Subject: One-row automatic seedling transplanter

Hello,

We supply vegetable growers on small farms who cannot find planting crews. We need a walk-behind automatic transplanter. It should follow the bed and plant one row by itself while one person walks beside it and changes trays. We expect to sell 300 a year.

Beds carry two rows 40 to 45 cm apart, planted out and back. Furrow centres are 1.3 m apart, beds are 1.0 m wide halfway up and 10 to 25 cm high. A few farms have furrows at 1.15 m, with closer rows. Plants must stand upright on a 3 degree cross slope.

Growers keep their trays: 590 x 300 x 44 mm, 8 x 16 cells at 36 x 36.6 mm, each cell tapering from 31 to 18 mm. A full tray weighs 3 to 4 kg, so allow 40 N for each place. The machine should carry at least five.

Spacing must be settable from 25 to 45 cm, each plant within 25 mm of it, at 60 plants a minute at 30 cm. Depth should be settable from 45 to 65 mm. A buried stone must not break anything.

One person turns it at the row's end and walks it between fields at 3 km/h. Parked, it must fit 2.4 x 1.7 x 1.3 m and weigh under 260 kg without trays. It works all day in mud and rain, far from any charging point. Electrics are 12 V. One stop control must stop everything, even with dead electronics.

Works cost should stay near 5,000 euros. The maker is an ordinary farm machinery firm: machining, gear cutting, sheet and tube work, welding and painting in house, with foundries, forges, moulders, spring makers and electronics assemblers nearby.

Regards,
Purchasing

**Design reasoning**

## What the bed and the trays demand

Sixty plants a minute at 30 cm means at least 18 m/min. I choose 23 m/min, with a planting cycle of half a second. The shortest spacing is then 192 mm, and a pause gives every longer one.

The row runs 432 mm from the left wheel and 855 mm from the right. Out and back, that puts two rows 423 mm apart on a 1,287 mm tread.

Machine and trays weigh about 250 kg. At a rolling resistance of 0.2 in soft soil (an estimate), the wheels need 2,450 N x 0.2 x 0.21 m = 103 N m.

## Choices that fix the layout

| Question | Chosen | Alternative, and why it loses |
|---|---|---|
| Rows per pass | One | Two tables side by side. Each sweeps 306 + 252 + 20 = 578 mm, wider than the row spacing |
| Reaching each cell | Tray moves sideways | Picker moves. The end cells lie 126 mm off the row, out and back in half a second |
| Planting power | Engine, by chain | Electric motor. 57 N m at 121 rpm is 720 W, or 60 A at 12 V |
| Setting the spacing | Pause between single turns | Change sprockets. 2 cm steps need eleven ratios and a spanner |
| Following the bed | Rollers on its flanks | Satellite or camera steering. Someone must still change trays, so its cost buys little |

A 98 cc petrol engine gives 8.5 N m at 1,800 rpm, and its lighting coil supplies the 12 V.

## One engine, two speeds of work

Belt, gearbox and chain cases reduce 103 to 1 in planting gear. With 0.68 left after pump and losses, the wheels get 8.5 x 103 x 0.68 = 595 N m against the 103 needed. Travel gear turns them at 43.6 rpm, or 3.4 km/h.

A tyre slips at an estimated 314 N m at most, which therefore rates each side. On the 20-tooth sprocket (40.6 mm pitch radius) this pulls 7.7 kN in a 23 kN chain. A dog clutch in each chain case frees one wheel for turning.

The planting shaft is geared 14.9 to 1 and may draw 8.5 x 14.9 x 0.45 = 57 N m. Pushing the cup down with 150 N takes about 150 x 0.122 = 18 N m. A spring-loaded jaw clutch, set to slip at an estimated 78 N m, caps a stone's force at 640 N in mid-stroke, but not near the bottom, where the crank's lever vanishes.

## Standing level over the row

Each wheel hangs on a 381 mm swinging chain case. One 50/30 hydraulic cylinder turns both through 100 mm arms. At the lowest setting the case lies level and the arm's effective lever is 90 mm. A rear load of 1.8 kN (estimated) then needs 1,800 x 381 / 90 = 7.6 kN. At 7 MPa the rod side pulls 8.8 kN before friction and back pressure; if tests show these above 1.2 kN, the pressure must rise. An electric actuator would draw 22 A at the same 35 mm/s, far beyond the coil.

The left rod is a second cylinder, which levels the body. The front axle rocks on a pin, so levelling lifts no wheel. Two runners on the bed, either side of the cup, work the lift valve and so hold the depth. With the engine stopped, an open spool would still let the machine sink. Pilot-operated check valves in the valve block, opened only by pump pressure, therefore hold both cylinders; the roll port's relief lies on the cylinder side.

The wheels sit on telescoping 38 x 5 mm tubes. The right wheel stands 381 mm beyond its collar with about 600 N on it: 229 N m of bending, or 60 MPa. With the case's torque, at most another 229 N m, the S355 sees 80 MPa. At planting height the screw holes lie level, on the neutral axis of the wheel's load, but traction bends the tube across them; notch stress and fatigue there are still to be worked out.

## From cell to soil in one turn

A solenoid lifts the stop arm, and a pawl drops into a ten-notch ratchet for one turn. One notch is 19 mm of travel, which is the spacing error. Without current the arm falls in and planting stops.

- **Cup:** a 48 mm crank works a link at 110 of its 280 mm, so the cup strokes about 244 mm. Parallel links and hangers keep it upright. A cam opens its jaws in the soil.
- **Picker:** two spring claws enter the cell, and a forked pusher closes them as it draws back, then ejects the plug.
- **Table:** a 21 to 14 tooth intermittent gear turns the feed screw once a plant, which is one 36 mm cell. It locks the table for 120 degrees of each turn, while the claws are in the tray. Cams at each end push the tray on one row.

## Made for 300 a year

The cost aim limits large tooling. The plastic covers are vacuum formed rather than injection moulded, and links and cams are cut from plate rather than forged.

| Pieces | Material | Process, and what it asks |
|---|---|---|
| Frame | S235, S355 | Sawn box tube and laser-cut plate, welded |
| Gearbox and planting cases | Aluminium A356 | Cast, then milled; 2 degree draft, 5 mm walls |
| Gearbox gears | 16MnCr5 | Hobbed; hexagon bores need no keys |
| Drive shafts | C45, 42CrMo4 | Hexagon bar with turned journals |
| Chain case shells | S355, 3 mm | Pressed; one shape serves all four |
| Cams, pawl, stops | 450 HB wear plate | Laser cut; no later hardening |
| Cup, claws | Stainless 304, 301 | Formed sheet |
| Wheel rims | DC01, 3 mm | Spun halves, bolted |
| Console, bonnet | ASA, 3 mm | Vacuum formed; sloped walls |

Engine, pump, valve, cylinders, feed screw, chains, bearings and tyres are bought.

## Cables, hoses and the order of building

The operator's control cables run forward along the rails through slotted guides. The stop knob earths the ignition directly, past the controller. The pump delivers 1.5 cc x 1,800 = 2.7 l/min, and a 10 mm suction hose keeps that near 0.6 m/s.

The frame is welded first. Gearbox and chain cases are built on the bench and fitted, followed by the wheels, planting case, cup and picker. Table, engine, handle and covers come next, then the front axle and the tray rack. Plastic shoes, moved along slots, take up the wear of the planting chains.

## Check against the brief

| Target | Verdict |
|---|---|
| Furrows 1.3 and 1.15 m | Met: 1,287 mm, or 1,137 mm closed by three 50 mm steps |
| Beds 10 to 25 cm high, 1.0 m wide | Met: rear lift reaches about 190 mm either way, front legs step by 25 mm; rollers 1,011 mm apart, lowered to the flank |
| Rows 40 to 45 cm apart | Met: 42 cm |
| 3 degree slope | Met: about 4 degrees on the highest bed |
| Five trays, 40 N each | Met: table, three shelves and two ladders; 40 N bends the lower ladder's arms to 23 MPa; plants on the lower ladder have only 80 mm of height |
| 60 plants a minute at 30 cm | Met: 77 |
| Spacing 25 to 45 cm, within 25 mm | Drive meets it with 19 mm; wheel slip, to be tested, may add 6 mm, or 1.3% at 45 cm. Beyond that, the speed sensor must move to a free-rolling front wheel |
| Depth 45 to 65 mm | To be tested; estimated 40 to 71 mm |
| Stones | Not shown: cup and links must be worked out for a stone at the bottom of the stroke, then tested |
| 3 km/h | Met: 3.4 |
| 2.4 x 1.7 x 1.3 m | Met: 2.17 x 1.51 x 1.11 m at planting height |
| Under 260 kg | Estimated 230 kg; to be weighed |
| 12 V; one stop control | Met for 12 V and every drive; whether the check valves also stop a sinking lift is to be tested, and so is smooth lowering through them, which the planting depth needs |
| Following the bed by itself; all day in mud and rain | To be tested |
| One person turns it | Missed: tipping takes an estimated 380 N; the swivelling front wheels that would avoid it are still to be worked out |
| 5,000 euros | Not costed; a priced parts list must settle it before release; served by cut plate, formed covers and bought units |

Weak spots, of which I accept only the limits on levelling and trays, which the brief allows:

- The machine is nose-heavy. Even fully raised, tipping it for a turn takes an estimated 380 N on the handle. Before release, it must get smaller front wheels that swivel at the row's end and latch straight in the row, so that nobody has to tip it. With the legs set for a 10 cm bed, the front beam hangs too low for the present 300 mm wheels to turn under it; size, trail and latch are still to be worked out, and add weight and cost. The model still has the 300 mm front wheels.
- The cup tip drifts an estimated 24 mm in the soil. If plants lean in tests, crank and hangers must be resized.
- Depth shifts by about 12 mm between low and high beds if the front legs are not reset, so the depth scale must state their setting.
- Full levelling is not available at full lift.
- Only the 128-cell tray fits.
- At the deepest setting the depth lever's grip stands only about 5 mm above the console. A finger needs 25 mm (ISO 13854), so the lever must become longer.

design.py (build123d, millimetres) builds the pieces and their assembly, and ends with product, the parts list, where each made piece names the folder of its shop programs. Its other words: bodies: what moves as one, the first standing still; joins: how the copies of a body hold; joints: a tree, each at 0 in the pose drawn; flexible: thin and springy; loops: pins that close a linkage; couples: gears, screws, belts and cables; followers: pushed along until they touch; rolls: how it runs on the floor; springs: their two ends; cables: drawn only; order: each copy with the way it comes from, and how far; show: about six seconds of the product at work; along: threaded on before the wire is fixed; prop: only held or worked on; bends: pressed aside as the other moves; in_place: wound, tied or threaded where it sits; carries: the load of its use; yearly: how many are made in a year; spec: the ratings, loads, sizes and flows of such a product; drives: what moves each axis; tools: tool points with their payload; harnesses: wires and cables with their ends, holds and runs, cut to length. Part 1 of 9:

FILE: design.py
"""One-row walk-behind automatic plug transplanter, wide-tread version. x right, y forward, z up; the origin lies under the rear axle, on the planted row."""

from functools import cache
from math import acos, atan2, cos, degrees, dist, hypot, pi, radians, sin, sqrt, tan

from build123d import *


def polar(p, r, angle):
    return (p[0] + r * cos(radians(angle)), p[1] + r * sin(radians(angle)))


def heading(p, q):
    return degrees(atan2(q[1] - p[1], q[0] - p[0]))


def beside(p, angle, along, across):
    return polar(polar(p, along, angle), across, angle + 90)


def elbow(p, a, q, b, side):
    """The pin that lies a from p and b from q."""
    return polar(p, a, heading(p, q) + side * degrees(acos((a * a + dist(p, q) ** 2 - b * b) / (2 * a * dist(p, q)))))


def meshed(turn, teeth, p, other, q):
    """The angle of a gear at q that meshes with one at p."""
    return heading(q, p) + (heading(p, q) - turn) * teeth / other + 180 / other


O = (0, 0)
SIDES = (-1, 1)
LEAD_IN = 0.5
K6, M7, N7, S7, H7, F7 = 0.01, 0.01, 0.02, 0.04, 0.02, 0.03  # oversize of a bearing journal, undersizes of bearing seats, oversize of a bush, of a sliding seat, undersize of a running journal

# Wheels and chain cases; pairs of numbers are (y, z)
TYRE_D, TYRE_W, LUG_H, LUGS, RIM_D = 420, 104, 20, 10, 203  # 4.00-8 tractor tread
RIM_T, RIM_W, WHEEL_PCD, BEAD_GRIP = 3, 34, 90, 2.2
TYRE_TURN, TUBE_VALVE_TURN, TUBE_VALVE_Z, TUBE_VALVE_D = 12, 30, 17, 11.5  # ETRTO hole for a bent TR87 valve
AXLE = (0, TYRE_D / 2)
CASE_X = {-1: -520, 1: 722}
CASE_L, CASE_DROP = 381, 30
PIVOT = polar(AXLE, CASE_L, CASE_DROP)
CASE_HEAD_R, CASE_FOOT_R, CASE_HALF, CASE_WAIST, CASE_T, CASE_FLANGE = 45, 52, 23, 17, 3, 18
SLIPPER_D, SLIPPER_THROW, SLIPPER_TURN, SLIPPER_BOLT = 32, 9, 55, (CASE_L / 2, 14)  # takes up the new chain's 5.5 of slack, and 7 more as it wears
SLIPPER = polar(SLIPPER_BOLT, SLIPPER_THROW, SLIPPER_TURN)
GASKET_FREE, GASKET_T = 3, 2.4  # as cut and as squeezed
HUB_START, HUB_STEP, HUB_L, HUB_PIN, HUB_RIM = 68, 45, 44, 34, 20
WHEEL_X = {-1: CASE_X[-1] + HUB_START + HUB_RIM, 1: CASE_X[1] + HUB_START + HUB_STEP + HUB_RIM}
DISC_D = 250
CHAIN_08B, CHAIN_06B = (12.7, 8.5, 7.8, 11.8, 18.9), (9.525, 6.35, 5.7, 8.2, 13.5)  # ISO 606, the first as 428H: pitch, roller, inner width, plate height, width over the pins
HEAD_TEETH, FOOT_TEETH, FOOT_HUB = 11, 20, CASE_HALF - CASE_T - 0.2
SHAFT_D, SHAFT_HEX, AXLE_D, AXLE_HEX, HEX_PLAY, END_FLOAT = 15, 17, 25, 27, 0.15, 0.4
CAP_END, SPINDLE_AT, SPINDLE_SEAL, STRAP_H, CLUTCH_ARM_L = 72, 38, 27, 75, 20
SPINDLE_D, DOG_D, DOG_BORE, DOGS, DOG_PLAY, DOG_AT, DOG_H, SLEEVE_D, SLEEVE_PIN = 14, 44, 30.5, 9, 6, 16, 4, 27, -38
CAP_D = 64
SEAL_LEAD_L, SEAL_LEAD_ANGLE, SEAL_LEAD_R = 3, 18, 2  # ISO 3601-2 lead-in for the spindle's O-ring
SLIDE_TUBE_D, SLIDE_TUBE_L, SLIDE_TUBE_AT, SWING_TUBE_D, SWING_TUBE_BORE, SWING_BUSH_D, TREAD_STEP = 38, 330, 35, 45, 38.4, 50, 50
SWING_JOURNAL, SWING_STOCK_D = SWING_TUBE_D - 0.04, 51
TREAD_X = {-1: CASE_X[-1] + SLIDE_TUBE_AT + 3 * TREAD_STEP, 1: CASE_X[1] - SLIDE_TUBE_AT - 5 * TREAD_STEP}
DRIVE_TUBE_X, DRIVE_TUBE_L, HEX_BUSH_L = 35, 315, 30

# Frame
RAIL_X, RAIL_Z, RAIL_W, RAIL_H, FRAME_WALL, RAIL_FRONT = 190, 330, 30, 40, 4, 1030
RAIL_TOP = RAIL_Z + RAIL_H / 2
REAR_BEAM, REAR_BEAM_H, RISER_ANGLE = (-385, 492), 50, 35
RISER_TOP = (REAR_BEAM[0] + RAIL_W / 2, REAR_BEAM[1])
RISER_L = (REAR_BEAM[1] - RAIL_Z) / sin(radians(RISER_ANGLE))
RISER_FOOT = polar(RISER_TOP, RISER_L, -RISER_ANGLE)
CROSS_Y = (140, 505)
HOUSING_X, HOUSING_L, HOUSING_D, SADDLE_T = 165, 90, 60, 6
SADDLE_FACE = RAIL_X + RAIL_W / 2 + SADDLE_T
UPRIGHT_X, UPRIGHT_T, LUG_T = 330, 10, 8
SIDE_RAIL_X, SIDE_RAIL_W = UPRIGHT_X + UPRIGHT_T, 20
BEAM_END, REAR_BEAM_L = 383, 730
FRONT_BEAM_W, SLEEVE_W = 40, 50
FRONT_BEAM, FRONT_ROLL = (1000, RAIL_TOP + 18 + FRONT_BEAM_W / 2), 5  # it rocks about its middle until it lands on a rail
LEG_D, LEG_WALL, LEG_SOCKET_D, LEG_SOCKET_L, LEG_SOCKET_Z, LEG_STEP, LEG_HOLES = 25, 3, 32, 80, 355, 25, range(-6, 5)  # the legs are set to ridges 50 to 300 high
FRONT_AXLE, FRONT_TYRE_W, FRONT_OFFSET = (FRONT_BEAM[0] - (SLEEVE_W + LEG_SOCKET_D) / 2, 150), 66, 88
FRONT_HUB_L, THRUST_T, FRONT_PLATE_T, ROCK_TUBE_D, ROCK_TUBE_L, LEG_BOLT = 60, 4, 5, 25, 144, LEG_SOCKET_Z + LEG_SOCKET_L - 14
LEG_PIN = FRONT_OFFSET + FRONT_HUB_L / 2 + THRUST_T + 2.5
ROLLER_Y, ROLLER_Z = 1230, 215
HANDLE_D, HANDLE_X, HANDLE_BAR, HANDLE_SLOPE, HANDLE_R = 25.4, 300, (-875, 820), 7, 65
HANDLE_Y = REAR_BEAM[0] - RAIL_W / 2 - HANDLE_D / 2
HANDLE_KNEE = (HANDLE_Y, HANDLE_BAR[1] - (HANDLE_Y - HANDLE_BAR[0]) * tan(radians(HANDLE_SLOPE)))
HANDLE_BOLTS = [(HANDLE_Y, 478), (HANDLE_Y, 560)]
GUARD_D, GUARD_BOLT, GUARD_BAR, GUARD_R = 22, (-440, 428), (-750, 635), 50

# Lift and roll
LIFT_ARM_L, LIFT_ARM_T, LIFT_ARM_ANGLE, LIFT_ROD_L, LIFT_BAR_W, EYE_W = 100, 12, 95, 306, 50, 15
LIFT_RANGE, LIFT_CYLINDER_L = [-52, 80], 200  # raised for the turn, the wheels swing 285 forward, but the machine stays nose-heavy: tipping it takes an estimated 380 N
SWING_STOP, SWING_STOP_T, SWING_STOP_R = 56, 15, (40, 56)  # lift and roll together turn the left case so far at most
LIFT_X = {-1: 268, 1: 400}  # the left wheel carries more, and has the shorter end of the lift bar
ROLL_X, LIFT_ROD_X = (side * (LIFT_X[side] + 0.5 + EYE_W / 2) for side in SIDES)
LIFT_PIN = polar(PIVOT, LIFT_ARM_L, LIFT_ARM_ANGLE)
LIFT_BAR = polar(LIFT_PIN, LIFT_ROD_L, 0)
BULKHEAD_Y, BULKHEAD_T, BULKHEAD_END, RAM_BOLTS = 500, 10, 205, (-42, 42)
LIFT_BAR_T, LIFT_LUG_T, GUIDE_ROD_D, GUIDE_BUSH_D, GUIDE_BUSH_L, GUIDE_BOSS_D = 20, 10, 30, 34, 25, 44
GUIDE_ROD_X, GUIDE_ROD_RISE, GUIDE_ROD_ENDS, GUIDE_BOSS_Y = 175, 27, (-196, 196), (485, 720)
RAM_END = LIFT_BAR[0] - BULKHEAD_Y
VALVE, VALVE_DEPTH, LIFT_PORTS, ROLL_PORTS = (105, 420), 62, [(30, 90), (187, 45)], (88, 202)
SPOOL_AT, SPOOL_TOP, SIDE_SPOOLS, SIDE_SPOOL_EYE = 36, 50, (-12, 12), 20
DEPTH_ROCKER, DEPTH_EYE, SENSOR_PIVOT, SENSOR_EYE, SENSOR_STOP = (21, 77), (60, 5), (-15, 58), (-53, 58), (-53, 20)  # in rear view, from the valve's middle

# Control cables
CABLE_D, STOP_REACH, STOP_W, LANE_X, LANE_PITCH, LANE_GUIDES = 6, 50, 19, RAIL_X + 27, 7, (-100, 250)
SHIFT_STOP_X, TENSION_TAIL, TENSION_STOP, JAW_CABLE_HOLE = 50, 31, 45, (190, 368)

# Engine and gearbox
ENGINE, ENGINE_BASE, ENGINE_FEET = (804, 556), 450, [(x, y) for x in (-115, 47) for y in (-55, 55)]
ENGINE_BED_W, ENGINE_BED_T, BELT_X, ENGINE_PULLEY_D, INPUT_PULLEY_D, FUEL_CAP = 162, 4, -186, 80, 150, (35, -65)
ENGINE_SHAFT_X, ENGINE_SHAFT_L, ENGINE_BOSS_X, ENGINE_BOSSES = -130, 66, -144, [polar(O, 52, angle) for angle in (-45, 45, 170)]
PUMP_X, PUMP_L, PUMP_PLATE_T, PUMP_PILOT, PUMP_BOLTS = -212, 62, 6, 30, (-36, 36)
PUMP_SLOT_W, TANG_PLAY = 6, 0.2
SPLIT_X, FLANGE_T, CAST_WALL, CENTRE_PLATE_T = -90, 8, 5, 10
DOWEL_D, DOWEL_FLOAT = 5, 0.5
END_COVER_D, END_COVER_L, END_COVER_T = 26, 6.5, 1.5
MODULE, BACKLASH, GEAR_W, SHIFT = 2, 0.2, 8, 20
PINION, LOW, HIGH_PINION, HIGH, REVERSE, MIDDLE, FINAL_PINION, FINAL = 17, 45, 30, 32, 51, 57, 18, 61  # the engine turns as the wheels do: both forward gears run through an idler
BOX_LEAN, BOX_R, BOX_DEPTH, BOX_TOP = 69, 68, 42, 59
HEX_END, FINAL_HUB, DETENT_AT, OUTER_GEAR, ROD_SEAL_END = BOX_DEPTH - END_FLOAT / 2, 25, 4, BOX_DEPTH - 0.5, BOX_TOP - 2.5
THIRD_AT = MODULE * (FINAL + FINAL_PINION) / 2
SECOND_AT = THIRD_AT + MODULE * (MIDDLE + PINION) / 2
INPUT_AT = SECOND_AT + MODULE * (REVERSE + PINION) / 2
FORK_L, FORK_X = 45, SPLIT_X - SHIFT - 3
THIRD, SECOND, INPUT, SHIFT_ROD = (polar(PIVOT, at, BOX_LEAN) for at in (THIRD_AT, SECOND_AT, INPUT_AT, INPUT_AT + FORK_L))
IDLER_AT = {side: elbow((INPUT_AT, 0), MODULE * (driver + PINION) / 2, (SECOND_AT, 0), MODULE * (PINION + driven) / 2, 1) for side, driver, driven in ((-1, PINION, LOW), (1, HIGH_PINION, HIGH))}
IDLER = {side: beside(PIVOT, BOX_LEAN, *IDLER_AT[side]) for side in SIDES}
SENSOR_AT, FILLER_AT, DRAIN_AT, RETURN_AT, SUCTION_AT = (SECOND_AT, 32), (INPUT_AT + 28, 36), (-50, 0), (36, -42), (40, -46)
SENSOR_THREAD, PORT_THREAD, SUCTION_THREAD = (12, 1), (12, 1.5), (18, 1.5)  # IEC 60947-5-2 barrel, ISO 9974 ports
THIRD_TURN = meshed(0, FINAL, PIVOT, FINAL_PINION, THIRD)
SECOND_TURN = meshed(THIRD_TURN, MIDDLE, THIRD, PINION, SECOND)
IDLER_TURN = {side: meshed(SECOND_TURN, teeth, SECOND, PINION, IDLER[side]) for side, teeth in zip(SIDES, (LOW, HIGH))}
INPUT_TURN = meshed(IDLER_TURN[-1], PINION, IDLER[-1], PINION, INPUT)
REVERSE_TURN = meshed(INPUT_TURN, PINION, INPUT, REVERSE, SECOND)
TENSION_PIVOT, TENSION_X, TENSION_T, JOCKEY_D, TENSION_SWING, BELT_DIP = (523, 615), -164, 8, 44, 24, 80
TENSION_BACK = TENSION_X - 0.5
TENSION_FACE = TENSION_BACK - TENSION_T
TENSION_EYE = TENSION_FACE + TENSION_T / 2
TENSION_CABLE, CABLE_SLOPE = polar(TENSION_PIVOT, TENSION_TAIL, 135), 33
CABLE_POST = polar(TENSION_CABLE, TENSION_STOP, CABLE_SLOPE)
BELT_SLOPE = heading(INPUT, ENGINE) - degrees(acos((INPUT_PULLEY_D - ENGINE_PULLEY_D) / 2 / dist(INPUT, ENGINE))) + 90  # of the lower, slack run
JOCKEY = beside(INPUT, BELT_SLOPE, 200, BELT_DIP - INPUT_PULLEY_D / 2 - 3 - JOCKEY_D / 2)
BRAKE_PAD = polar(TENSION_PIVOT, 31, heading(TENSION_PIVOT, elbow(TENSION_PIVOT, 31, INPUT, INPUT_PULLEY_D / 2 + 13, 1)) + TENSION_SWING)
TOGGLE_PIN, TOGGLE_SEAT, TOGGLE_X = polar(TENSION_PIVOT, 70, 16), polar(TENSION_PIVOT, 170, 0), TENSION_BACK + 14
TOGGLE_ANGLE = heading(TOGGLE_PIN, TOGGLE_SEAT)

# Planting drive
CRANK, CRANK_R, HANGER_PIVOT, HANGER_L, HANGER_GAP, HEAD_H = (120, 450), 48, (225, 725), 165, 70, 110  # two parallel hangers keep the cup upright, so that its tip nearly keeps pace with the soil
LINK_L, LINK_CRANK_AT, LINK_GAP, LINK_T, PIVOT_GAP = 280, 110, 80, 8, 3
CRANK_X = -45
LINK_BOSS_D, LINK_BOSS_L, LINK_EYE = 28, 20, 20
LINK_X, CARRIER_X, HANGER_X = (CRANK_X + k * (LINK_T + PIVOT_GAP) for k in (1, 2, 3))
PICKER_SHAFT, PICKER_R, PICKER_PHASE, PICKER_TAIL, PICKER_REACH = (-38, 754), 71, 94, 46, 164
STEER_L, STEER_AT = 211.5, (213.5, -47)
PLANT_L, PLANT_LEAN, PLANT_R, PLANT_DEPTH, PLANT_TOP = dist(CRANK, PICKER_SHAFT), heading(CRANK, PICKER_SHAFT), 28, 11, 28
SMALL_TEETH, TAKE_OFF_TEETH, CLUTCH_TEETH, SPROCKET_PIN, SPROCKET_HUB = 12, 13, 39, 7.5, 12
SHOE_R, SHOE_H, SHOE_W, SHOE_TRAVEL = 20, 6, 20, 20
PLANTING_SHOE, PICKER_SHOE, FEED_SHOE = (143, -25.2), (50, 21.4), (60, -16.6)  # their bolts, along and across the line of a new chain's sprockets
PTO_X, PICKER_CHAIN_X = -158, SPLIT_X - 3
INDEX_MODULE, INDEX_TEETH, INDEX_PINION, INDEX_T, INDEX_START = 4, 21, 14, 6, 307  # the table moves from this crank angle on, for two thirds of a turn
INDEX, INDEX_X = polar(CRANK, INDEX_MODULE * (INDEX_TEETH + INDEX_PINION) / 2, 180.5), 0.5 - SIDE_RAIL_X
FEED_CHAIN_X, CHAIN_GUARD_T, CHAIN_COVER_X, CHAIN_COVER_R, CHAIN_COVER_END = INDEX_X + INDEX_T + SPROCKET_HUB, 3, -312, 27, 24.5
INDEX_TURN = (360 - INDEX_START) * INDEX_TEETH / INDEX_PINION  # of the pinion and the feed screw, with the crank at rest
INDEX_DWELL = 360 * (1 - INDEX_PINION / INDEX_TEETH)
PIN_HUB_D, PIN_HUB_L, SOLENOID_STROKE, PAWL_LIFT = 30, 16, 5, 13
PAWL_X, DISC_X, JAW_LEVER_X, JAW_CAM_X = -178.5, -187, -217.5, -227
SLIP_JAWS, SLIP_D, SLIP_BORE, SLIP_H, SLIP_FLANK, SLIP_RAMP = 4, 56, 40, 2, 60, 15  # the safety clutch starts to lift at 40 Nm and slips at 78; backward it clicks over at 14
SLIP_AT, SLIP_HUB_END, SLIP_SPRINGS, SLIP_SPRING_H, CLUTCH_SLEEVE_D = 12, 27, 4, 2.55, 25
SLIP_CLIP = SLIP_HUB_END + SLIP_SPRINGS * SLIP_SPRING_H + 2
PAWL_AT, PAWL_ANCHOR, STOP_ARM_AT, PLUNGER_AT, JAW_LEVER_AT = (0, 36), (36, 24), (75, 59), (40, 59), (75, -30)
PAWL_POST, LEVER_ANCHORS = (1.5, 50), [(59, -30), polar((59, -30), 40, 77)]
NOTCH_PITCH, NOTCH_W, NOTCH_FLOOR, CLUTCH_DISC_R, HALT_ANGLE = 36, 6.6, 18.5, 50, 6  # the shaft halts so far past rest
BACK_STOP_AT, BACK_STOP_TAIL, BACK_STOP_ANGLE = (72, 28), (92, 22), -25
BACK_STOP_ANCHOR = polar(BACK_STOP_TAIL, dist(PAWL_POST, PAWL_ANCHOR), -90)
CAM_ROLLER, SMALL_ROLLER = (16, 11, 6, 16), (8, 5, 4, 8)  # outside, width, thread, stud
JAW_CAM = [(0, 30), (165, 30), (215, 43), (295, 43), (345, 30), (360, 30)]  # crank angle, radius to the roller's centre
PUSHER_CAM = [(0, 15), (165, 15), (255, 49), (330, 49), (360, 15)]
CUP_BACK, JAW_R, JAW_TOP, JAW_TIP, JAW_T, JAW_PIVOT, JAW_OPEN = 62, 35, -20, -170, 1.2, (24, -6), 10.2
JAW_PULL, JAW_EYE_X = 60.5, 10  # the cable pulls this far from the pivots of both its lever and the jaw: 10.5 of stroke
CLAW_ROOT, CLAW_BLOCK_L, CLAW_BLOCK_W, CLAW_GAP, CLAW_T, CLAW_TOE = 45, 28, 26, 44, 0.8, 6
CLAW_CRANK, PUSHER_X, STEM_GAP = 26, 5, 14  # block, rod and spring stand over the emptied row, clear of the seedling
CLAW_SCREWS = [(52, CLAW_CRANK + 8), (66, CLAW_CRANK - 8)]


def linkage(turn):
    """The pins of the cup links and of the picker, when the cranks have turned so far from rest."""
    pin, picker = polar(CRANK, CRANK_R, 90 - turn), polar(PICKER_SHAFT, PICKER_R, PICKER_PHASE - turn)
    low = elbow(pin, LINK_CRANK_AT, polar(HANGER_PIVOT, HEAD_H, -90), HANGER_L, -1)
    high = polar(low, LINK_GAP, 90)
    steer = beside(high, heading(low, pin), *STEER_AT)
    return pin, low, high, steer, picker, elbow(picker, PICKER_TAIL, steer, STEER_L, 1)


CRANK_PIN, HANGER_LOW, HANGER_HIGH, STEER_PIN, PICKER_PIN, TAIL_PIN = linkage(0)
HANGER_TOPS, HANGER_FEET = ([polar(p, HANGER_GAP / 2, turn) for turn in (0, 180)] for p in (HANGER_PIVOT, polar(HANGER_LOW, HEAD_H, 90)))
LINK_ANGLE, HANGER_ANGLE, PICKER_ANGLE = heading(HANGER_LOW, CRANK_PIN), heading(HANGER_FEET[0], HANGER_TOPS[0]), heading(TAIL_PIN, PICKER_PIN)
CARRIER_LOW, CARRIER_HIGH = polar(HANGER_LOW, LINK_L, LINK_ANGLE), polar(HANGER_HIGH, LINK_L, LINK_ANGLE)

# Tray table; its pairs of numbers are (down the slope, above the floor); the row being picked stands at CELL_AT
TRAY_L, TRAY_W, TRAY_H, CELLS, ROWS, CELL_PITCH, ROW_PITCH, CELL_MOUTH, CELL_FOOT = 590, 300, 44, 8, 16, 36, 36.6, 31, 18  # standard 128-cell tray; no change-over to 200 cells
PICK_ROW, TABLE_SLOPE, TABLE_X = (-255, 642), 60, ((CELLS - 1) / 2 - INDEX_TURN / 360) * CELL_PITCH
TRAVERSE, OVERRUN = (CELLS - 1) * CELL_PITCH, 10  # the screw reverses in the turn after the last cell: the table runs so far on, and back
TABLE_W, TABLE_T, TABLE_TOP, TABLE_FOOT, CHEEK_X, CHEEK_T = 306, 1.5, -200, 20, 78, 4
FEED_SCREW, GUIDE_SHAFTS, CELL_AT = (20, -51), [(-160, -32), (-108, -74)], 10
ROCKER, ROCKER_TAIL, ROCKER_SWING = (-28, -80), polar(O, 49, 9), 33
FEED_PIN, PAWL_TIP = polar(ROCKER, 72, 145), polar(ROCKER, 92, 105)
ROCKER_X, ROCKER_T = CHEEK_X + 4.5, 6
ROCKER_FACE = ROCKER_X + ROCKER_T
FEED_CAM_X, FEED_CAM_T = TRAVERSE / 2 + ROCKER_FACE + 21, 12  # the rockers' rollers reach the cams only in the overrun
FEED_CAM = [(0, 21), (25, 21), (180, 47.4), (320, 21), (360, 21)]  # turn of the feed screw, radius to the roller's centre
BRAKE_X, BRAKE_W, BRAKE_T, BRAKE_RISE, BRAKE_ROOT = 118, 34, 0.6, 26, 17
CATCH_X, CATCH_Y, CATCH_T, CATCH_SCREWS = TRAVERSE / 2, -113, 0.8, (-16, 16)
CATCH_RAMP = CELL_AT - 2 * ROW_PITCH + CELL_FOOT / 2 - 3
RETURN_R, RETURN_TURN, RETURN_TOE, WIRE_D, HOOP_D = 100, 186, 9, 8, 5
GUIDE_R, GUIDE_ARC, GUIDE_LAP, GUIDE_T, GUIDE_FLARE, GUIDE_FOOT_W, GUIDE_TOP_W = 670, 33, 24, 3.85, 33, 432, 366
GUIDE_BOLTS, RIB_X, RIB_T, RIB_H = (-3 * CELL_PITCH, 0, 3 * CELL_PITCH), 142, 10, 14  # the screws stand between the cells

# Press wheels, scrapers and bed sensor
PRESS_PIVOT, PRESS_BAR, PRESS_X, PRESS_TUBE_D = (CROSS_Y[0] - 45, RAIL_Z), (-480, 385), 120, 16
PRESS_WHEEL, PRESS_WHEEL_X, PRESS_WHEEL_D, PRESS_CAMBER, STUB_D = (-305, 285), 58, 170, 20, 12
STUB_SOCKET_D, STUB_SOCKET_L, STUB_H = 18, 36, 125
SCRAPER_X, SCRAPER_Z, LOAD_SEAT_Z = 160, 345, 620
SKID_PIVOT, SKID_W, SKID_SLOPE, SKID_EYE = (CROSS_Y[0], RAIL_Z - RAIL_H / 2 - 30), 200, 22, (52, -50)
SKID_L, RUNNER_W, RUNNER_L, SKID_DROP = 170, 46, 130, 2  # off the bed it hangs so many degrees lower

# Console; its sizes are (x, forward along its slope) and heights above its rim
CONSOLE_AT, CONSOLE_SLOPE, DECK_H, POD_H, THROTTLE_POD_H, SHELL_T, GATE_T = (-800, 775), 12, 50, 72, 62, 3, 1.5
DECK = [(-236, 4, 40), (236, -2, 45), (279, 110, 120), (308, 262, 50), (-270, 278, 300), (-404, 296, 24), (-422, -8, 22), (-324, -12, 22), (-321, 162, 14), (-274, 162, 14), (-274, 68, 60)]
LEFT_POD = [(-220, 8, 45), (-142, -6, 45), (-98, 54, 60), (-70, 217, 34), (-210, 211, 34)]
RIGHT_POD = [(152, -4, 34), (216, -8, 38), (260, 80, 70), (262, 186, 45), (138, 202, 34)]
THROTTLE_POD = [(-316, 172, 36), (-194, 132, 36), (-194, 268, 40), (-312, 272, 45)]
LEVERS = {"gear": (-168, 143, 0), "clutch": (192, 135, 0), "planting": (-52, 76, 0), "throttle": (-254, 214, 90), "lock": (-231, 76, 0)}
LEVER_PIVOT_H, LEVER_LUG_H, LEVER_TOE, LEVER_SWING, LEVER_T, LEVER_PLATE_T = 5, 19, 38, 20, 6, 2.5
LEVER_PLATE_H = LEVER_PIVOT_H - LEVER_LUG_H
FRICTION_T, DISC_SPRING_H = 1.5, 1.2
FRICTION_FACE = LEVER_T / 2 + FRICTION_T
LEVER_SPRINGS = [0 if name == "clutch" else DISC_SPRING_H for name in (*LEVERS, "depth")]  # the clutch lever runs light, and follows its toggle spring
GEAR_SWING, GEAR_TOE, GEAR_MAGNET = 30, (76.5, 6 - LEVER_LUG_H), (LEVER_TOE, 6 - LEVER_LUG_H)  # from planting gear through reverse to travel gear
CABLE_EYES = {"planting": (-SIDE_SPOOL_EYE, 0), "lock": (-SIDE_SPOOL_EYE, 0), "throttle": (-LEVER_TOE, 0), "gear": GEAR_TOE, "clutch": (LEVER_TOE, 0)}  # ahead of and above the pivots
DEPTH_X, DEPTH_PIVOT, DEPTH_LEAN, DEPTH_L = -370, (REAR_BEAM[0], REAR_BEAM[1] + REAR_BEAM_H / 2 + LEVER_LUG_H), 36, 450
DEPTH_RANGE, DEPTH_TOE = [-4, 12], polar(O, 65, 176 - DEPTH_LEAN)
LEVER_LEANS = [0, 0, 7, 0, 0, DEPTH_LEAN]
LEVER_SENSORS = [(LEVERS["gear"][0] + 11, LEVERS["gear"][1] + 26), (LEVERS["planting"][0] + 11, LEVERS["planting"][1] + 26)]
KEYPAD, STOP_KNOB, CHOKE_KNOB = (62, 90), (45, 213), (103, 215)
CONSOLE_POSTS = [(-88, 32), (126, 24), (-40, 215), (126, 228)]
GATE_SCREWS = [(-186, 42), (-108, 180), (190, 28), (226, 158)]
DEPTH_SCREWS = [(-346, 70), (-336, 236)]
BOARD, BOARD_L, BOARD_W, BOARD_T, BOARD_HOLES = (62, 95), 100, 70, 1.6, [(x, y) for x in (-45, 45) for y in (-30, 30)]
LOOM_HOLES, HANDLE_TIE_Y, LOOM_TIE_X = [(10, 160), (110, 160)], 193, 150
HAND_LEVER, HAND_LEVER_SWING, HAND_LEVER_EYE = polar(HANDLE_BAR, 172, -HANDLE_SLOPE), 24, (12, -68)

# Covers and spare-tray rack
BONNET, BONNET_L, BONNET_H, CROWN_H = (370, 698), 330, 76, 86  # it ends behind the engine, whose silencer, tank and starter stand in the open
BONNET_STAYS = [(side * 22, BULKHEAD_Y + BULKHEAD_T / 2) for side in SIDES]
HOOD_X, HOOD_Z, HOOD_H, HOOD_STAYS = -20, 702, 70, (-64, -38)
POST_Y, POST_D, POST_TOP, SOCKET_L, RACK_TUBE_D = (240, 910), 20, 1075, 60, 16
SHELF_X, SHELF_Y, SHELF_W, SHELF_T, SHELF_Z = -356, 215, 160, 2, (614, 816, 1018)
LADDERS, LADDER_L, LADDER_W, LADDER_D, RUNGS = [(130, 822), (-10, 975)], 880, 290, 13, 6

# ISO fasteners: thread -> across flats, head height, nut height, lock nut height, pitch
HEXAGON = {3: (5.5, 2, 2.4, 4, 0.5), 4: (7, 2.8, 3.2, 5, 0.7), 5: (8, 3.5, 4.7, 6.2, 0.8), 6: (10, 4, 5.2, 7, 1), 8: (13, 5.3, 6.8, 9.2, 1.25), 10: (16, 6.4, 8.4, 11.4, 1.5), 12: (18, 7.5, 10.8, 14.4, 1.75), 18: (27, 11.5, 15.8, 20, 1.5)}
SHOULDER = {5: (4, 9, 4), 6: (5, 10, 4), 8: (6, 13, 5), 10: (8, 16, 6), 16: (12, 24, 9)}  # shoulder screws: shoulder -> thread, head, head height
BEARINGS = {608: (8, 12.5, 22, 7), 6002: (15, 20.4, 32, 9), 6005: (25, 32, 47, 12)}  # bore, inner ring, outside, width
BUSH_D, BUSH_L, WASHER_T, PIVOT_CAP_H, STUD_SPACER = 19, 10, 1.6, 4, 9
LINK_SEAT, SHAFT_SEAT, AXLE_SEAT = (round(BEARINGS[number][2] - fit, 2) for number, fit in ((608, M7), (6002, N7), (6005, N7)))


# ---------------------------------------------------------------- places

def at(origin, z=(0, 0, 1), x=None):
    return Plane(origin, x_dir=x, z_dir=z).location


def right(x, p=O, turn=0):
    """A piece drawn in side view, with its own z to the right."""
    return at((x, *p), (1, 0, 0), (0, 1, 0)) * Rot(Z=turn)


def left(x, p=O, turn=0):
    return right(x, p, turn) * Rot(X=180)


def facing(side, x, p=O, turn=0):
    return (right if side > 0 else left)(x, p, turn)


def slab(side, x, t, p=O, turn=0):
    """A plate of thickness t whose inner face lies x from the middle, the same way up on both sides."""
    return right(x if side > 0 else -x - t, p, turn)


def outboard(side, z, p=PIVOT, turn=0):
    return facing(side, CASE_X[side] + side * z, p, turn)


def inboard(side, z, p=PIVOT, turn=0):
    return facing(-side, CASE_X[side] - side * z, p, turn)


def toward(a, b):
    return at(a, Vector(b) - Vector(a))


def point(place, x=0, y=0, z=0):
    return tuple((place * Pos(x, y, z)).position)


def way(place, x=0, y=0, z=0):
    return tuple(Vector(point(place, x, y, z)) - place.position)


def on_table(p):
    return beside(PICK_ROW, -TABLE_SLOPE, *p)


CONSOLE = Pos(0, *CONSOLE_AT) * Rot(X=CONSOLE_SLOPE)
TABLE = right(TABLE_X, PICK_ROW, -TABLE_SLOPE)
FLOOR = Pos(TABLE_X, *PICK_ROW) * Rot(X=-TABLE_SLOPE)
CUP = Pos(0, *CARRIER_LOW) * Pos(Y=-CUP_BACK)
PICKER = right(0, PICKER_PIN, PICKER_ANGLE)
LEVER_PLACES = [CONSOLE * Pos(x, y, LEVER_PIVOT_H) * Rot(Z=turn) * right(0) for x, y, turn in LEVERS.values()] + [right(DEPTH_X, DEPTH_PIVOT)]
LEVER_POSES = [place * Rot(Z=lean) for place, lean in zip(LEVER_PLACES, LEVER_LEANS)]
FLIP = Rot(X=180)


# ---------------------------------------------------------------- sketches and common forms

def outline(*circles):
    """The face inside a line drawn taut round circles (x, y, r), anticlockwise; r 0 is a corner, a negative r a hollow."""
    spans, edges = [], []
    for a, b in zip(circles, circles[1:] + circles[:1]):
        normal = heading(a, b) - degrees(acos((a[2] - b[2]) / dist(a[:2], b[:2])))
        spans.append((polar(a, a[2], normal), polar(b, b[2], normal), normal))
    for circle, (_, arrive, before), (leave, end, after) in zip(circles, spans[-1:] + spans, spans):
        sweep_angle = (after - before) % 360 if circle[2] > 0 else -((before - after) % 360)
        if dist(arrive, leave) > 1e-6:
            edges.append(Edge.make_three_point_arc(arrive, polar(circle, circle[2], before + sweep_angle / 2), leave))
        edges.append(Edge.make_line(leave, end))
    return Face(Wire(edges))


def slot(a, b, width):
    return outline((*a, width / 2), (*b, width / 2))


def route(points, radii, closed=False):
    """Straights through the points, with an arc of the given radius at each corner."""
    points, corners = [Vector(p) for p in points], []
    for k, (p, r) in enumerate(zip(points, radii)):
        if not r or not closed and k in (0, len(points) - 1):
            corners.append((p, None, p))
            continue
        back, ahead = (points[k - 1] - p).normalized(), (points[(k + 1) % len(points)] - p).normalized()
        half = radians(back.get_angle(ahead)) / 2
        corners.append((p + back * r / tan(half), p + (back + ahead).normalized() * (r / sin(half) - r), p + ahead * r / tan(half)))
    edges = []
    for k, (start, middle, end) in enumerate(corners):
        following = corners[(k + 1) % len(corners)][0]
        if middle is not None:
            edges.append(Edge.make_three_point_arc(start, middle, end))
        if (closed or k < len(corners) - 1) and (following - end).length > 1e-4:
            edges.append(Edge.make_line(end, following))
    return Wire(edges)


def shape(*corners, r=0):
    """A polygon, anticlockwise, with rounded corners (x, y) or (x, y, its own radius)."""
    return Face(route([c[:2] for c in corners], [c[2] if len(c) > 2 else r for c in corners], closed=True))


def oblong(x0, y0, x1, y1, r=0):
    return shape((x0, y0), (x1, y0), (x1, y1), (x0, y1), r=r)


def tongue(width, length, r=4):
    return shape(O, (width, 0), (width, length, r), (0, length, r))


def disc(d, p=O):
    return Face(Wire.make_circle(d / 2, Plane((*p, 0))))


def hexagon(flats, turn=0):
    return shape(*(polar(O, flats / sqrt(3), turn + 60 * k) for k in range(6)))


def sector(r, half):
    """A slice of a disc, half degrees to either side of x."""
    a, b = polar(O, r, -half), polar(O, r, half)
    return Face(Wire([Edge.make_line(O, a), Edge.make_three_point_arc(a, (r, 0), b), Edge.make_line(b, O)]))


def pierced(face, *openings):
    """The face less round holes (x, y, d) and windows."""
    return face.cut(*(o if isinstance(o, Face) else disc(o[2], o[:2]) for o in openings)).faces()[0] if openings else face


def drill(origin, along, d, depth=None):
    """A hole in the part being built: right through, or so deep from origin."""
    with Locations(at(origin, along)):
        if depth:
            Cylinder(d / 2, depth, align=(Align.CENTER, Align.CENTER, Align.MIN), mode=Mode.SUBTRACT)
        else:
            Hole(d / 2)


def pad(face, z0, z1, mode=Mode.ADD, taper=0):
    """Extrudes a sketch between two heights, in the part being built."""
    extrude(Pos(Z=z0) * face, z1 - z0, dir=(0, 0, 1), mode=mode, taper=taper)


def plate(t, face, *openings):
    with BuildPart() as piece:
        pad(pierced(face, *openings), 0, t)
    return piece.part


def ring(outside, bore, length):
    return plate(length, disc(outside), *([(0, 0, bore)] if bore else []))


def revolved(*corners):
    """A solid of revolution about z, from corners (radius, z) or (radius, z, rounding)."""
    with BuildPart() as piece:
        revolve(Plane.XZ * shape(*corners), Axis.Z)
    return piece.part


def turned(steps, bores=(), start=0):
    """Steps and bores are (diameter, z at which it ends); all four end edges get a lead-in."""
    def side(run, lead):
        corners, z = [], start
        for d, end in run:
            corners += [(d / 2, z), (d / 2, end)]
            z = end
        (r0, z0), (r1, z1) = corners[0], corners[-1]
        first = [(r0 + lead, z0), (r0, z0 + LEAD_IN)] if r0 else [corners[0]]
        last = [(r1, z1 - LEAD_IN), (r1 + lead, z1)] if r1 else [corners[-1]]
        return first + corners[1:-1] + last
    return revolved(*side(steps, -LEAD_IN), *side(bores or [(0, steps[-1][1])], LEAD_IN)[::-1])


def cross_drilled(blank, d, places, along=(1, 0, 0)):
    with BuildPart() as piece:
        add(blank)
        for z in places:
            drill((0, 0, z), along, d)
    return piece.part


def tapped_bar(d, half):
    """A round bar about the origin, tapped M8 in both ends."""
    return turned([(d, half)], [(8, 15 - half), (6.8, 20 - half), (0, half - 20), (6.8, half - 15), (8, half)], -half)


def box_tube(w, h, wall, length, start=0, end=0):
    """Rectangular hollow section along z; start and end are mitres about x."""
    with BuildPart() as piece:
        pad(pierced(oblong(-w / 2, -h / 2, w / 2, h / 2, wall + 1), oblong(wall - w / 2, wall - h / 2, w / 2 - wall, h / 2 - wall, 1)), -h, length + h)
        split(bisect_by=Plane((0, 0, 0), z_dir=(0, -tan(radians(start)), 1)), keep=Keep.TOP)
        split(bisect_by=Plane((0, 0, length), z_dir=(0, -tan(radians(end)), 1)), keep=Keep.BOTTOM)
    return piece.part


def bent(points, radius, d, wall=0):
    """Tube or rod bent through the points."""
    with BuildPart() as piece:
        with BuildSketch(Plane(points[0], z_dir=Vector(points[1]) - Vector(points[0]))):
            Circle(d / 2)
            if wall:
                Circle(d / 2 - wall, mode=Mode.SUBTRACT)
        sweep(path=route(points, [radius] * len(points)))
    return piece.part


def hoop(x, *points):
    """A path up the left side through points (y, z), across, and down the right."""
    return [(-x, *p) for p in points] + [(x, *p) for p in points[::-1]]


def folded(t, face, *flaps, radius=None):
    """Sheet on z = 0. A flap is (a, b, angle, its face, its own flaps...): it starts at the edge a-b, with its x from b to a."""
    radius = radius or t
    with BuildPart() as piece:
        pad(face, 0, t)
        for a, b, angle, flap, *further in flaps:
            edge, height = Pos(*b) * Rot(Z=heading(b, a)), t + radius if angle > 0 else -radius
            hinge = Axis(point(edge, z=height), way(edge, x=angle))
            revolve(edge * (Plane.XZ * oblong(0, 0, dist(a, b), t)), hinge, abs(angle))
            add((edge * folded(t, flap, *further, radius=radius)).rotate(hinge, abs(angle)))
    return piece.part


def far_side(t, corners):
    far = []
    for k, c in enumerate(corners):
        before, after = heading(corners[max(k - 1, 0)], corners[max(k, 1)]), heading(corners[min(k, len(corners) - 2)], corners[min(k + 1, len(corners) - 1)])
        bend = (after - before + 180) % 360 - 180
        far.append((*polar(c, t / cos(radians(bend / 2)), before + bend / 2 - 90), c[2] + (t if bend > 0 else -t) if len(c) > 2 else 0))
    return far


def strip(t, *corners):
    """The section of a sheet whose left face runs through corners (x, y, radius on that face)."""
    return shape(*far_side(t, corners), *corners[::-1])


def spun(t, *mandrel):
    with BuildPart() as piece:
        revolve(Plane.XZ * strip(t, *mandrel), Axis.Z)
    return piece.part


def inset(corners, by):
    """A rounded polygon (x, y, radius) moved in on all sides."""
    moved = []
    for a, b, c in zip(corners[-1:] + corners, corners, corners[1:] + corners[:1]):
        bend = (heading(b, c) - heading(a, b) + 180) % 360 - 180
        moved.append((*polar(b, by / cos(radians(bend / 2)), heading(a, b) + bend / 2 + 90), b[2] - (by if bend > 0 else -by)))
    return shape(*moved)


def mound(corners, height, draft, edge, wall=0, sink=0):
    """A drafted boss with a rounded top edge; with wall, the room under its skin. It reaches sink below the rim."""
    slope, skin = tan(radians(draft)), wall / cos(radians(draft))
    with BuildPart() as piece:
        loft([Pos(Z=z) * inset(corners, skin + z * slope) for z in (-sink, height - wall)], ruled=True)
        fillet(piece.edges().group_by(Axis.Z)[-1], edge - wall)
    return piece.part


def formed(mounds):
    """A vacuum-formed shell over several mounds."""
    with BuildPart() as piece:
        for sizes in mounds:
            add(mound(*sizes))
        for sizes in mounds:
            add(mound(*sizes, wall=SHELL_T, sink=1), mode=Mode.SUBTRACT)
    return piece.part


def gear_outline(teeth, module=MODULE):
    """Involute teeth of 20 degrees, one of them on x."""
    pitch = module * teeth / 2
    base, root, tip = pitch * cos(radians(20)), pitch - 1.25 * module, pitch + module
    involute = lambda r: tan(acos(min(base / r, 1))) - acos(min(base / r, 1))
    flank = lambda r, k, side: polar(O, r, 360 * k / teeth + side * degrees((pi - BACKLASH / MODULE) / 2 / teeth + involute(pitch) - involute(r)))
    foot, edges = max(base, root), []
    for k in range(teeth):
        for side in SIDES:
            edges.append(Edge.make_three_point_arc(*(flank(r, k, side) for r in (foot, (3 * foot + 2 * tip) / 5, tip))))
            if foot > root:
                edges.append(Edge.make_line(flank(root, k, side), flank(foot, k, side)))
        edges.append(Edge.make_three_point_arc(flank(tip, k, -1), flank(tip, k, 0), flank(tip, k, 1)))
        edges.append(Edge.make_line(flank(root, k, 1), flank(root, k + 1, -1)))
    return Face(Wire.combine(edges)[0])


def pitch_radius(chain, teeth):
    return chain[0] / 2 / sin(pi / teeth)


def sprocket_outline(chain, teeth):
    """Roller seats and round-topped teeth, one tooth on x."""
    r, step, circles = pitch_radius(chain, teeth), 360 / teeth, []
    for k in range(teeth):
        circles += [(*polar(O, r + chain[0] / 8, k * step), chain[0] / 10), (*polar(O, r, (k + 0.5) * step), -chain[1] / 2 - 0.1)]
    return outline(*circles)


def cam_radius(table, turn):
    """Harmonic rises and falls between the rows (crank angle, radius)."""
    (a, r0), (b, r1) = next(pair for pair in zip(table, table[1:]) if pair[0][0] <= turn <= pair[1][0])
    return r0 + (r1 - r0) * (1 - cos(pi * (turn - a) / (b - a))) / 2


def cam_outline(roller_at, roller_d):
    """The curve that a roller leaves, whose centre is at roller_at(turn) on the cam; the centres run anticlockwise."""
    points = []
    for turn in range(0, 360, 2):
        p = polar(roller_at(turn), roller_d / 2, heading(roller_at((turn - 0.1) % 360), roller_at(turn + 0.1)) + 90)
        points += [p] if not points or min(dist(p, points[-1]), dist(p, points[0])) > 0.8 else []
    return Face(Wire([Edge.make_spline([Vector(p) for p in points], periodic=True)]))


# ---------------------------------------------------------------- standard parts

@cache
def make_bolt(d, length):
    flats, head = HEXAGON[d][:2]
    with BuildPart() as piece:
        pad(hexagon(flats), 0, head)
        pad(disc(d), -length, 0)
    return piece.part


@cache
def make_screw(d, length, head_d, head_h):
    with BuildPart() as piece:
        add(revolved((0, -length), (d / 2, -length), (d / 2, 0), (head_d / 2, 0), (head_d / 2, head_h, head_h / 2), (0, head_h)))
        pad(hexagon(0.6 * d), head_h / 2, head_h, Mode.SUBTRACT)
    return piece.part


@cache
def make_nut(d):
    flats, _, height, overall, _ = HEXAGON[d]
    with BuildPart() as piece:
        pad(hexagon(flats), 0, height)
        pad(disc(0.8 * flats), height, overall)
        Hole(d / 2)
    return piece.part


@cache
def make_shoulder_screw(d, length, thread_l):
    """The shoulder stands on z = 0, the thread points down."""
    thread, head_d, head_h = SHOULDER[d]
    with BuildPart() as piece:
        add(turned([(thread, 0), (d - 0.04, length), (head_d, length + head_h)], start=-thread_l))
        pad(hexagon(d / 2), length + 1, length + head_h, Mode.SUBTRACT)
    return piece.part


def make_inner_ring(number):
    bore, ring_d, _, width = BEARINGS[number]
    return ring(ring_d, bore, width)


def make_outer_ring(number):
    _, ring_d, outside, width = BEARINGS[number]
    return ring(outside, ring_d + 0.6, width)


def make_cam_roller(d, width, thread, stud):
    with BuildPart() as piece:
        add(turned([(thread, 0), (0.75 * d, 0.6), (d, width + 0.6)], start=-stud))
        pad(hexagon(thread / 2 + 0.5), width - 2, width + 1, Mode.SUBTRACT)
    return piece.part


def make_pin(d, length):
    """A spring pin as driven in."""
    return turned([(d, length / 2)], start=-length / 2)


def make_o_ring(bore, cord):
    with BuildPart() as piece:
        Torus((bore + cord) / 2, cord / 2)
    return piece.part


def make_tube_plug(d, wall):
    """Its ribbed shank is a little larger than the bore."""
    return turned([(d, 0), (d - 2 * wall + 0.08, 10)], start=-3)


def make_anchor(length):
    """The loop of a spring lies in its neck."""
    return turned([(4, length - 5.5), (2.8, length - 2), (4, length)])


def make_collar(bore, outside, width):
    """Slit clamp collar, as its screw draws it tight."""
    with BuildPart() as piece:
        add(turned([(outside, width)], [(bore - 0.06, width)]))
        pad(oblong(0, -0.6, outside, 0.6), 0, width, Mode.SUBTRACT)
        with Locations(at(((bore + outside) / 4, 0, width / 2), (0, 1, 0))):
            Cylinder(2, outside / 2)
    return piece.part


def make_spring(outside, wire, ends):
    return ring(outside, outside - 2 * wire, dist(*ends))


def make_chain(chain, teeth, other, a, b, slipper, turns=O):
    """Roller chain round sprockets at a and b, which stand turned by turns, and inside a slipper (x, y, r); it lies along x from a."""
    pitch, roller, width, height, overall = chain
    r0, r1, length = pitch_radius(chain, teeth), pitch_radius(chain, other), dist(a, b)
    wheels, rollers = [(0, 0, r0), (length, 0, r1)], []
    wheels.insert(2 if slipper[1] > 0 else 1, (*slipper[:2], -slipper[2] - height / 2))
    band = pierced(*(outline(*[(x, y, r - side * height / 2) for x, y, r in wheels]) for side in SIDES))
    for p, q in zip(wheels, wheels[1:] + wheels[:1]):
        normal = heading(p, q) - degrees(acos((p[2] - q[2]) / dist(p[:2], q[:2])))
        start, end = polar(p, p[2], normal), polar(q, q[2], normal)
        rollers += [polar(start, k * pitch, normal + 90) for k in range(3, int(dist(start, end) / pitch) - 2)]
    for centre, r, count, turn, side in ((O, r0, teeth, turns[0], -1), ((length, 0), r1, other, turns[1], 1)):
        seats = [turn - heading(a, b) + 360 * (k + 0.5) / count for k in range(count)]
        rollers += [polar(centre, r - 0.1, seat) for seat in seats if side * (cos(radians(seat)) - (r0 - r1) / length) > -0.3]
    with BuildPart() as piece:
        pad(band, width / 2, overall / 2)
        pad(band, -overall / 2, -width / 2)
        with Locations(rollers):
            Cylinder(roller / 2, width)
    return piece.part


def make_small_sprocket(teeth=SMALL_TEETH):
    """06B-1 hub sprocket, bored and cross-drilled."""
    with BuildPart() as piece:
        pad(sprocket_outline(CHAIN_06B, teeth), -2.5, 2.5)
        pad(disc(26), 2.5, SPROCKET_HUB)
        Hole(SHAFT_D / 2)
        drill((0, 0, SPROCKET_PIN), (1, 0, 0), 5)
    return piece.part


def make_chain_shoe():
    """Slid along a slot until its crown bears on the slack run of a 06B chain, and clamped there."""
    return plate(SHOE_W, (disc(2 * SHOE_R, (0, SHOE_H - SHOE_R)) & oblong(-13, -5, 13, SHOE_R, 2)).face(), (0, 0, 5.2))


def make_slot_cover():
    """It is turned end for end once the shoe is half way along its slot."""
    return plate(1.5, oblong(-8, -13, 8, SHOE_TRAVEL + 4, 3), (0, 0, 5.2))


def crown(x, y, side):
    """The circle of a shoe's crown, from its bolt and the side of the chain on which it stands."""
    return x, y + side * (SHOE_R - SHOE_H), SHOE_R


# ---------------------------------------------------------------- console, covers, handle and rack

CONSOLE_MOUNDS = [(DECK, DECK_H, 10, 10), (LEFT_POD, POD_H, 12, 8), (RIGHT_POD, POD_H, 12, 8), (THROTTLE_POD, THROTTLE_POD_H, 12, 8)]
BONNET_MOUNDS = [([(-160, 0, 95), (160, 0, 95), (170, BONNET_L, 95), (-170, BONNET_L, 95)], BONNET_H, 14, 50),
                 ([(-125, 22, 115), (125, 22, 115), (138, BONNET_L - 8, 115), (-138, BONNET_L - 8, 115)], CROWN_H, 42, 24)]
HOOD_MOUNDS = [([(-105, -80, 70), (105, -80, 70), (110, 135, 60), (-110, 135, 60)], HOOD_H, 10, 42)]
GEAR_GATE = shape((-174, 176), (-174, 98), (-141, 98), (-157, 30), (-145, 27), (-126, 110), (-162, 110), (-162, 176), r=5)
CLUTCH_GATE = shape((186, 168), (186, 92), (212, 92), (192, 48), (203, 43), (231, 104), (198, 104), (198, 168), r=5)
JOYSTICK_HOLE, STOP_HOLE, CHOKE_HOLE, KEYPAD_HOLE = (*LEVERS["planting"][:2], 54), (*STOP_KNOB, 22.4), (*CHOKE_KNOB, 10.4), (KEYPAD[0], KEYPAD[1] + 25, 36)

CONSOLE_WINDOWS = [shape((-399, 14), (-357, 12), (-346, 244), (-386, 242), r=8), oblong(-242, 48, -220, 126, 8), slot((-280, 214), (-228, 214), 12), GEAR_GATE, CLUTCH_GATE,
                   *(disc(d, (x, y)) for x, y, d in (JOYSTICK_HOLE, STOP_HOLE, CHOKE_HOLE, KEYPAD_HOLE))]


def make_console():
    with BuildPart() as piece:
        add(formed(CONSOLE_MOUNDS))
        for window in CONSOLE_WINDOWS:
            pad(window, DECK_H - 8, POD_H + 1, Mode.SUBTRACT)
        for d, places in ((5.5, CONSOLE_POSTS), (3.2, GATE_SCREWS + DEPTH_SCREWS)):
            for p in places:
                pad(disc(d, p), DECK_H - 8, POD_H + 1, Mode.SUBTRACT)
    return piece.part


def make_bonnet():
    with BuildPart() as piece:
        add(formed(BONNET_MOUNDS))
        for x, y in BONNET_STAYS:
            drill((x, y - BONNET[0], 0), (0, 0, 1), 6.6)
    return piece.part


def make_link_hood():
    with BuildPart() as piece:
        add(formed(HOOD_MOUNDS))
        for x in HOOD_STAYS:
            drill((x - HOOD_X, HANGER_GAP / 2, 0), (0, 0, 1), 6.6)
    return piece.part


def guide_sweep(section):
    """A section carried round the tray guide's curve and along its two straight ends, lying with its chord level; the curve starts at the origin."""
    start, end = Rot(X=-GUIDE_ARC / 2), Pos(Y=-GUIDE_CHORD) * Rot(X=GUIDE_ARC / 2)
    with BuildPart() as piece:
        extrude(start * (Plane.XZ * section), 3 * GUIDE_LAP, dir=way(start, y=1))
        revolve(start * (Plane.XZ * section), Axis(point(start, z=-GUIDE_R), (1, 0, 0)), GUIDE_ARC)
        extrude(end * (Plane.XZ * section), 3 * GUIDE_LAP, dir=way(end, y=-1))
    return piece.part
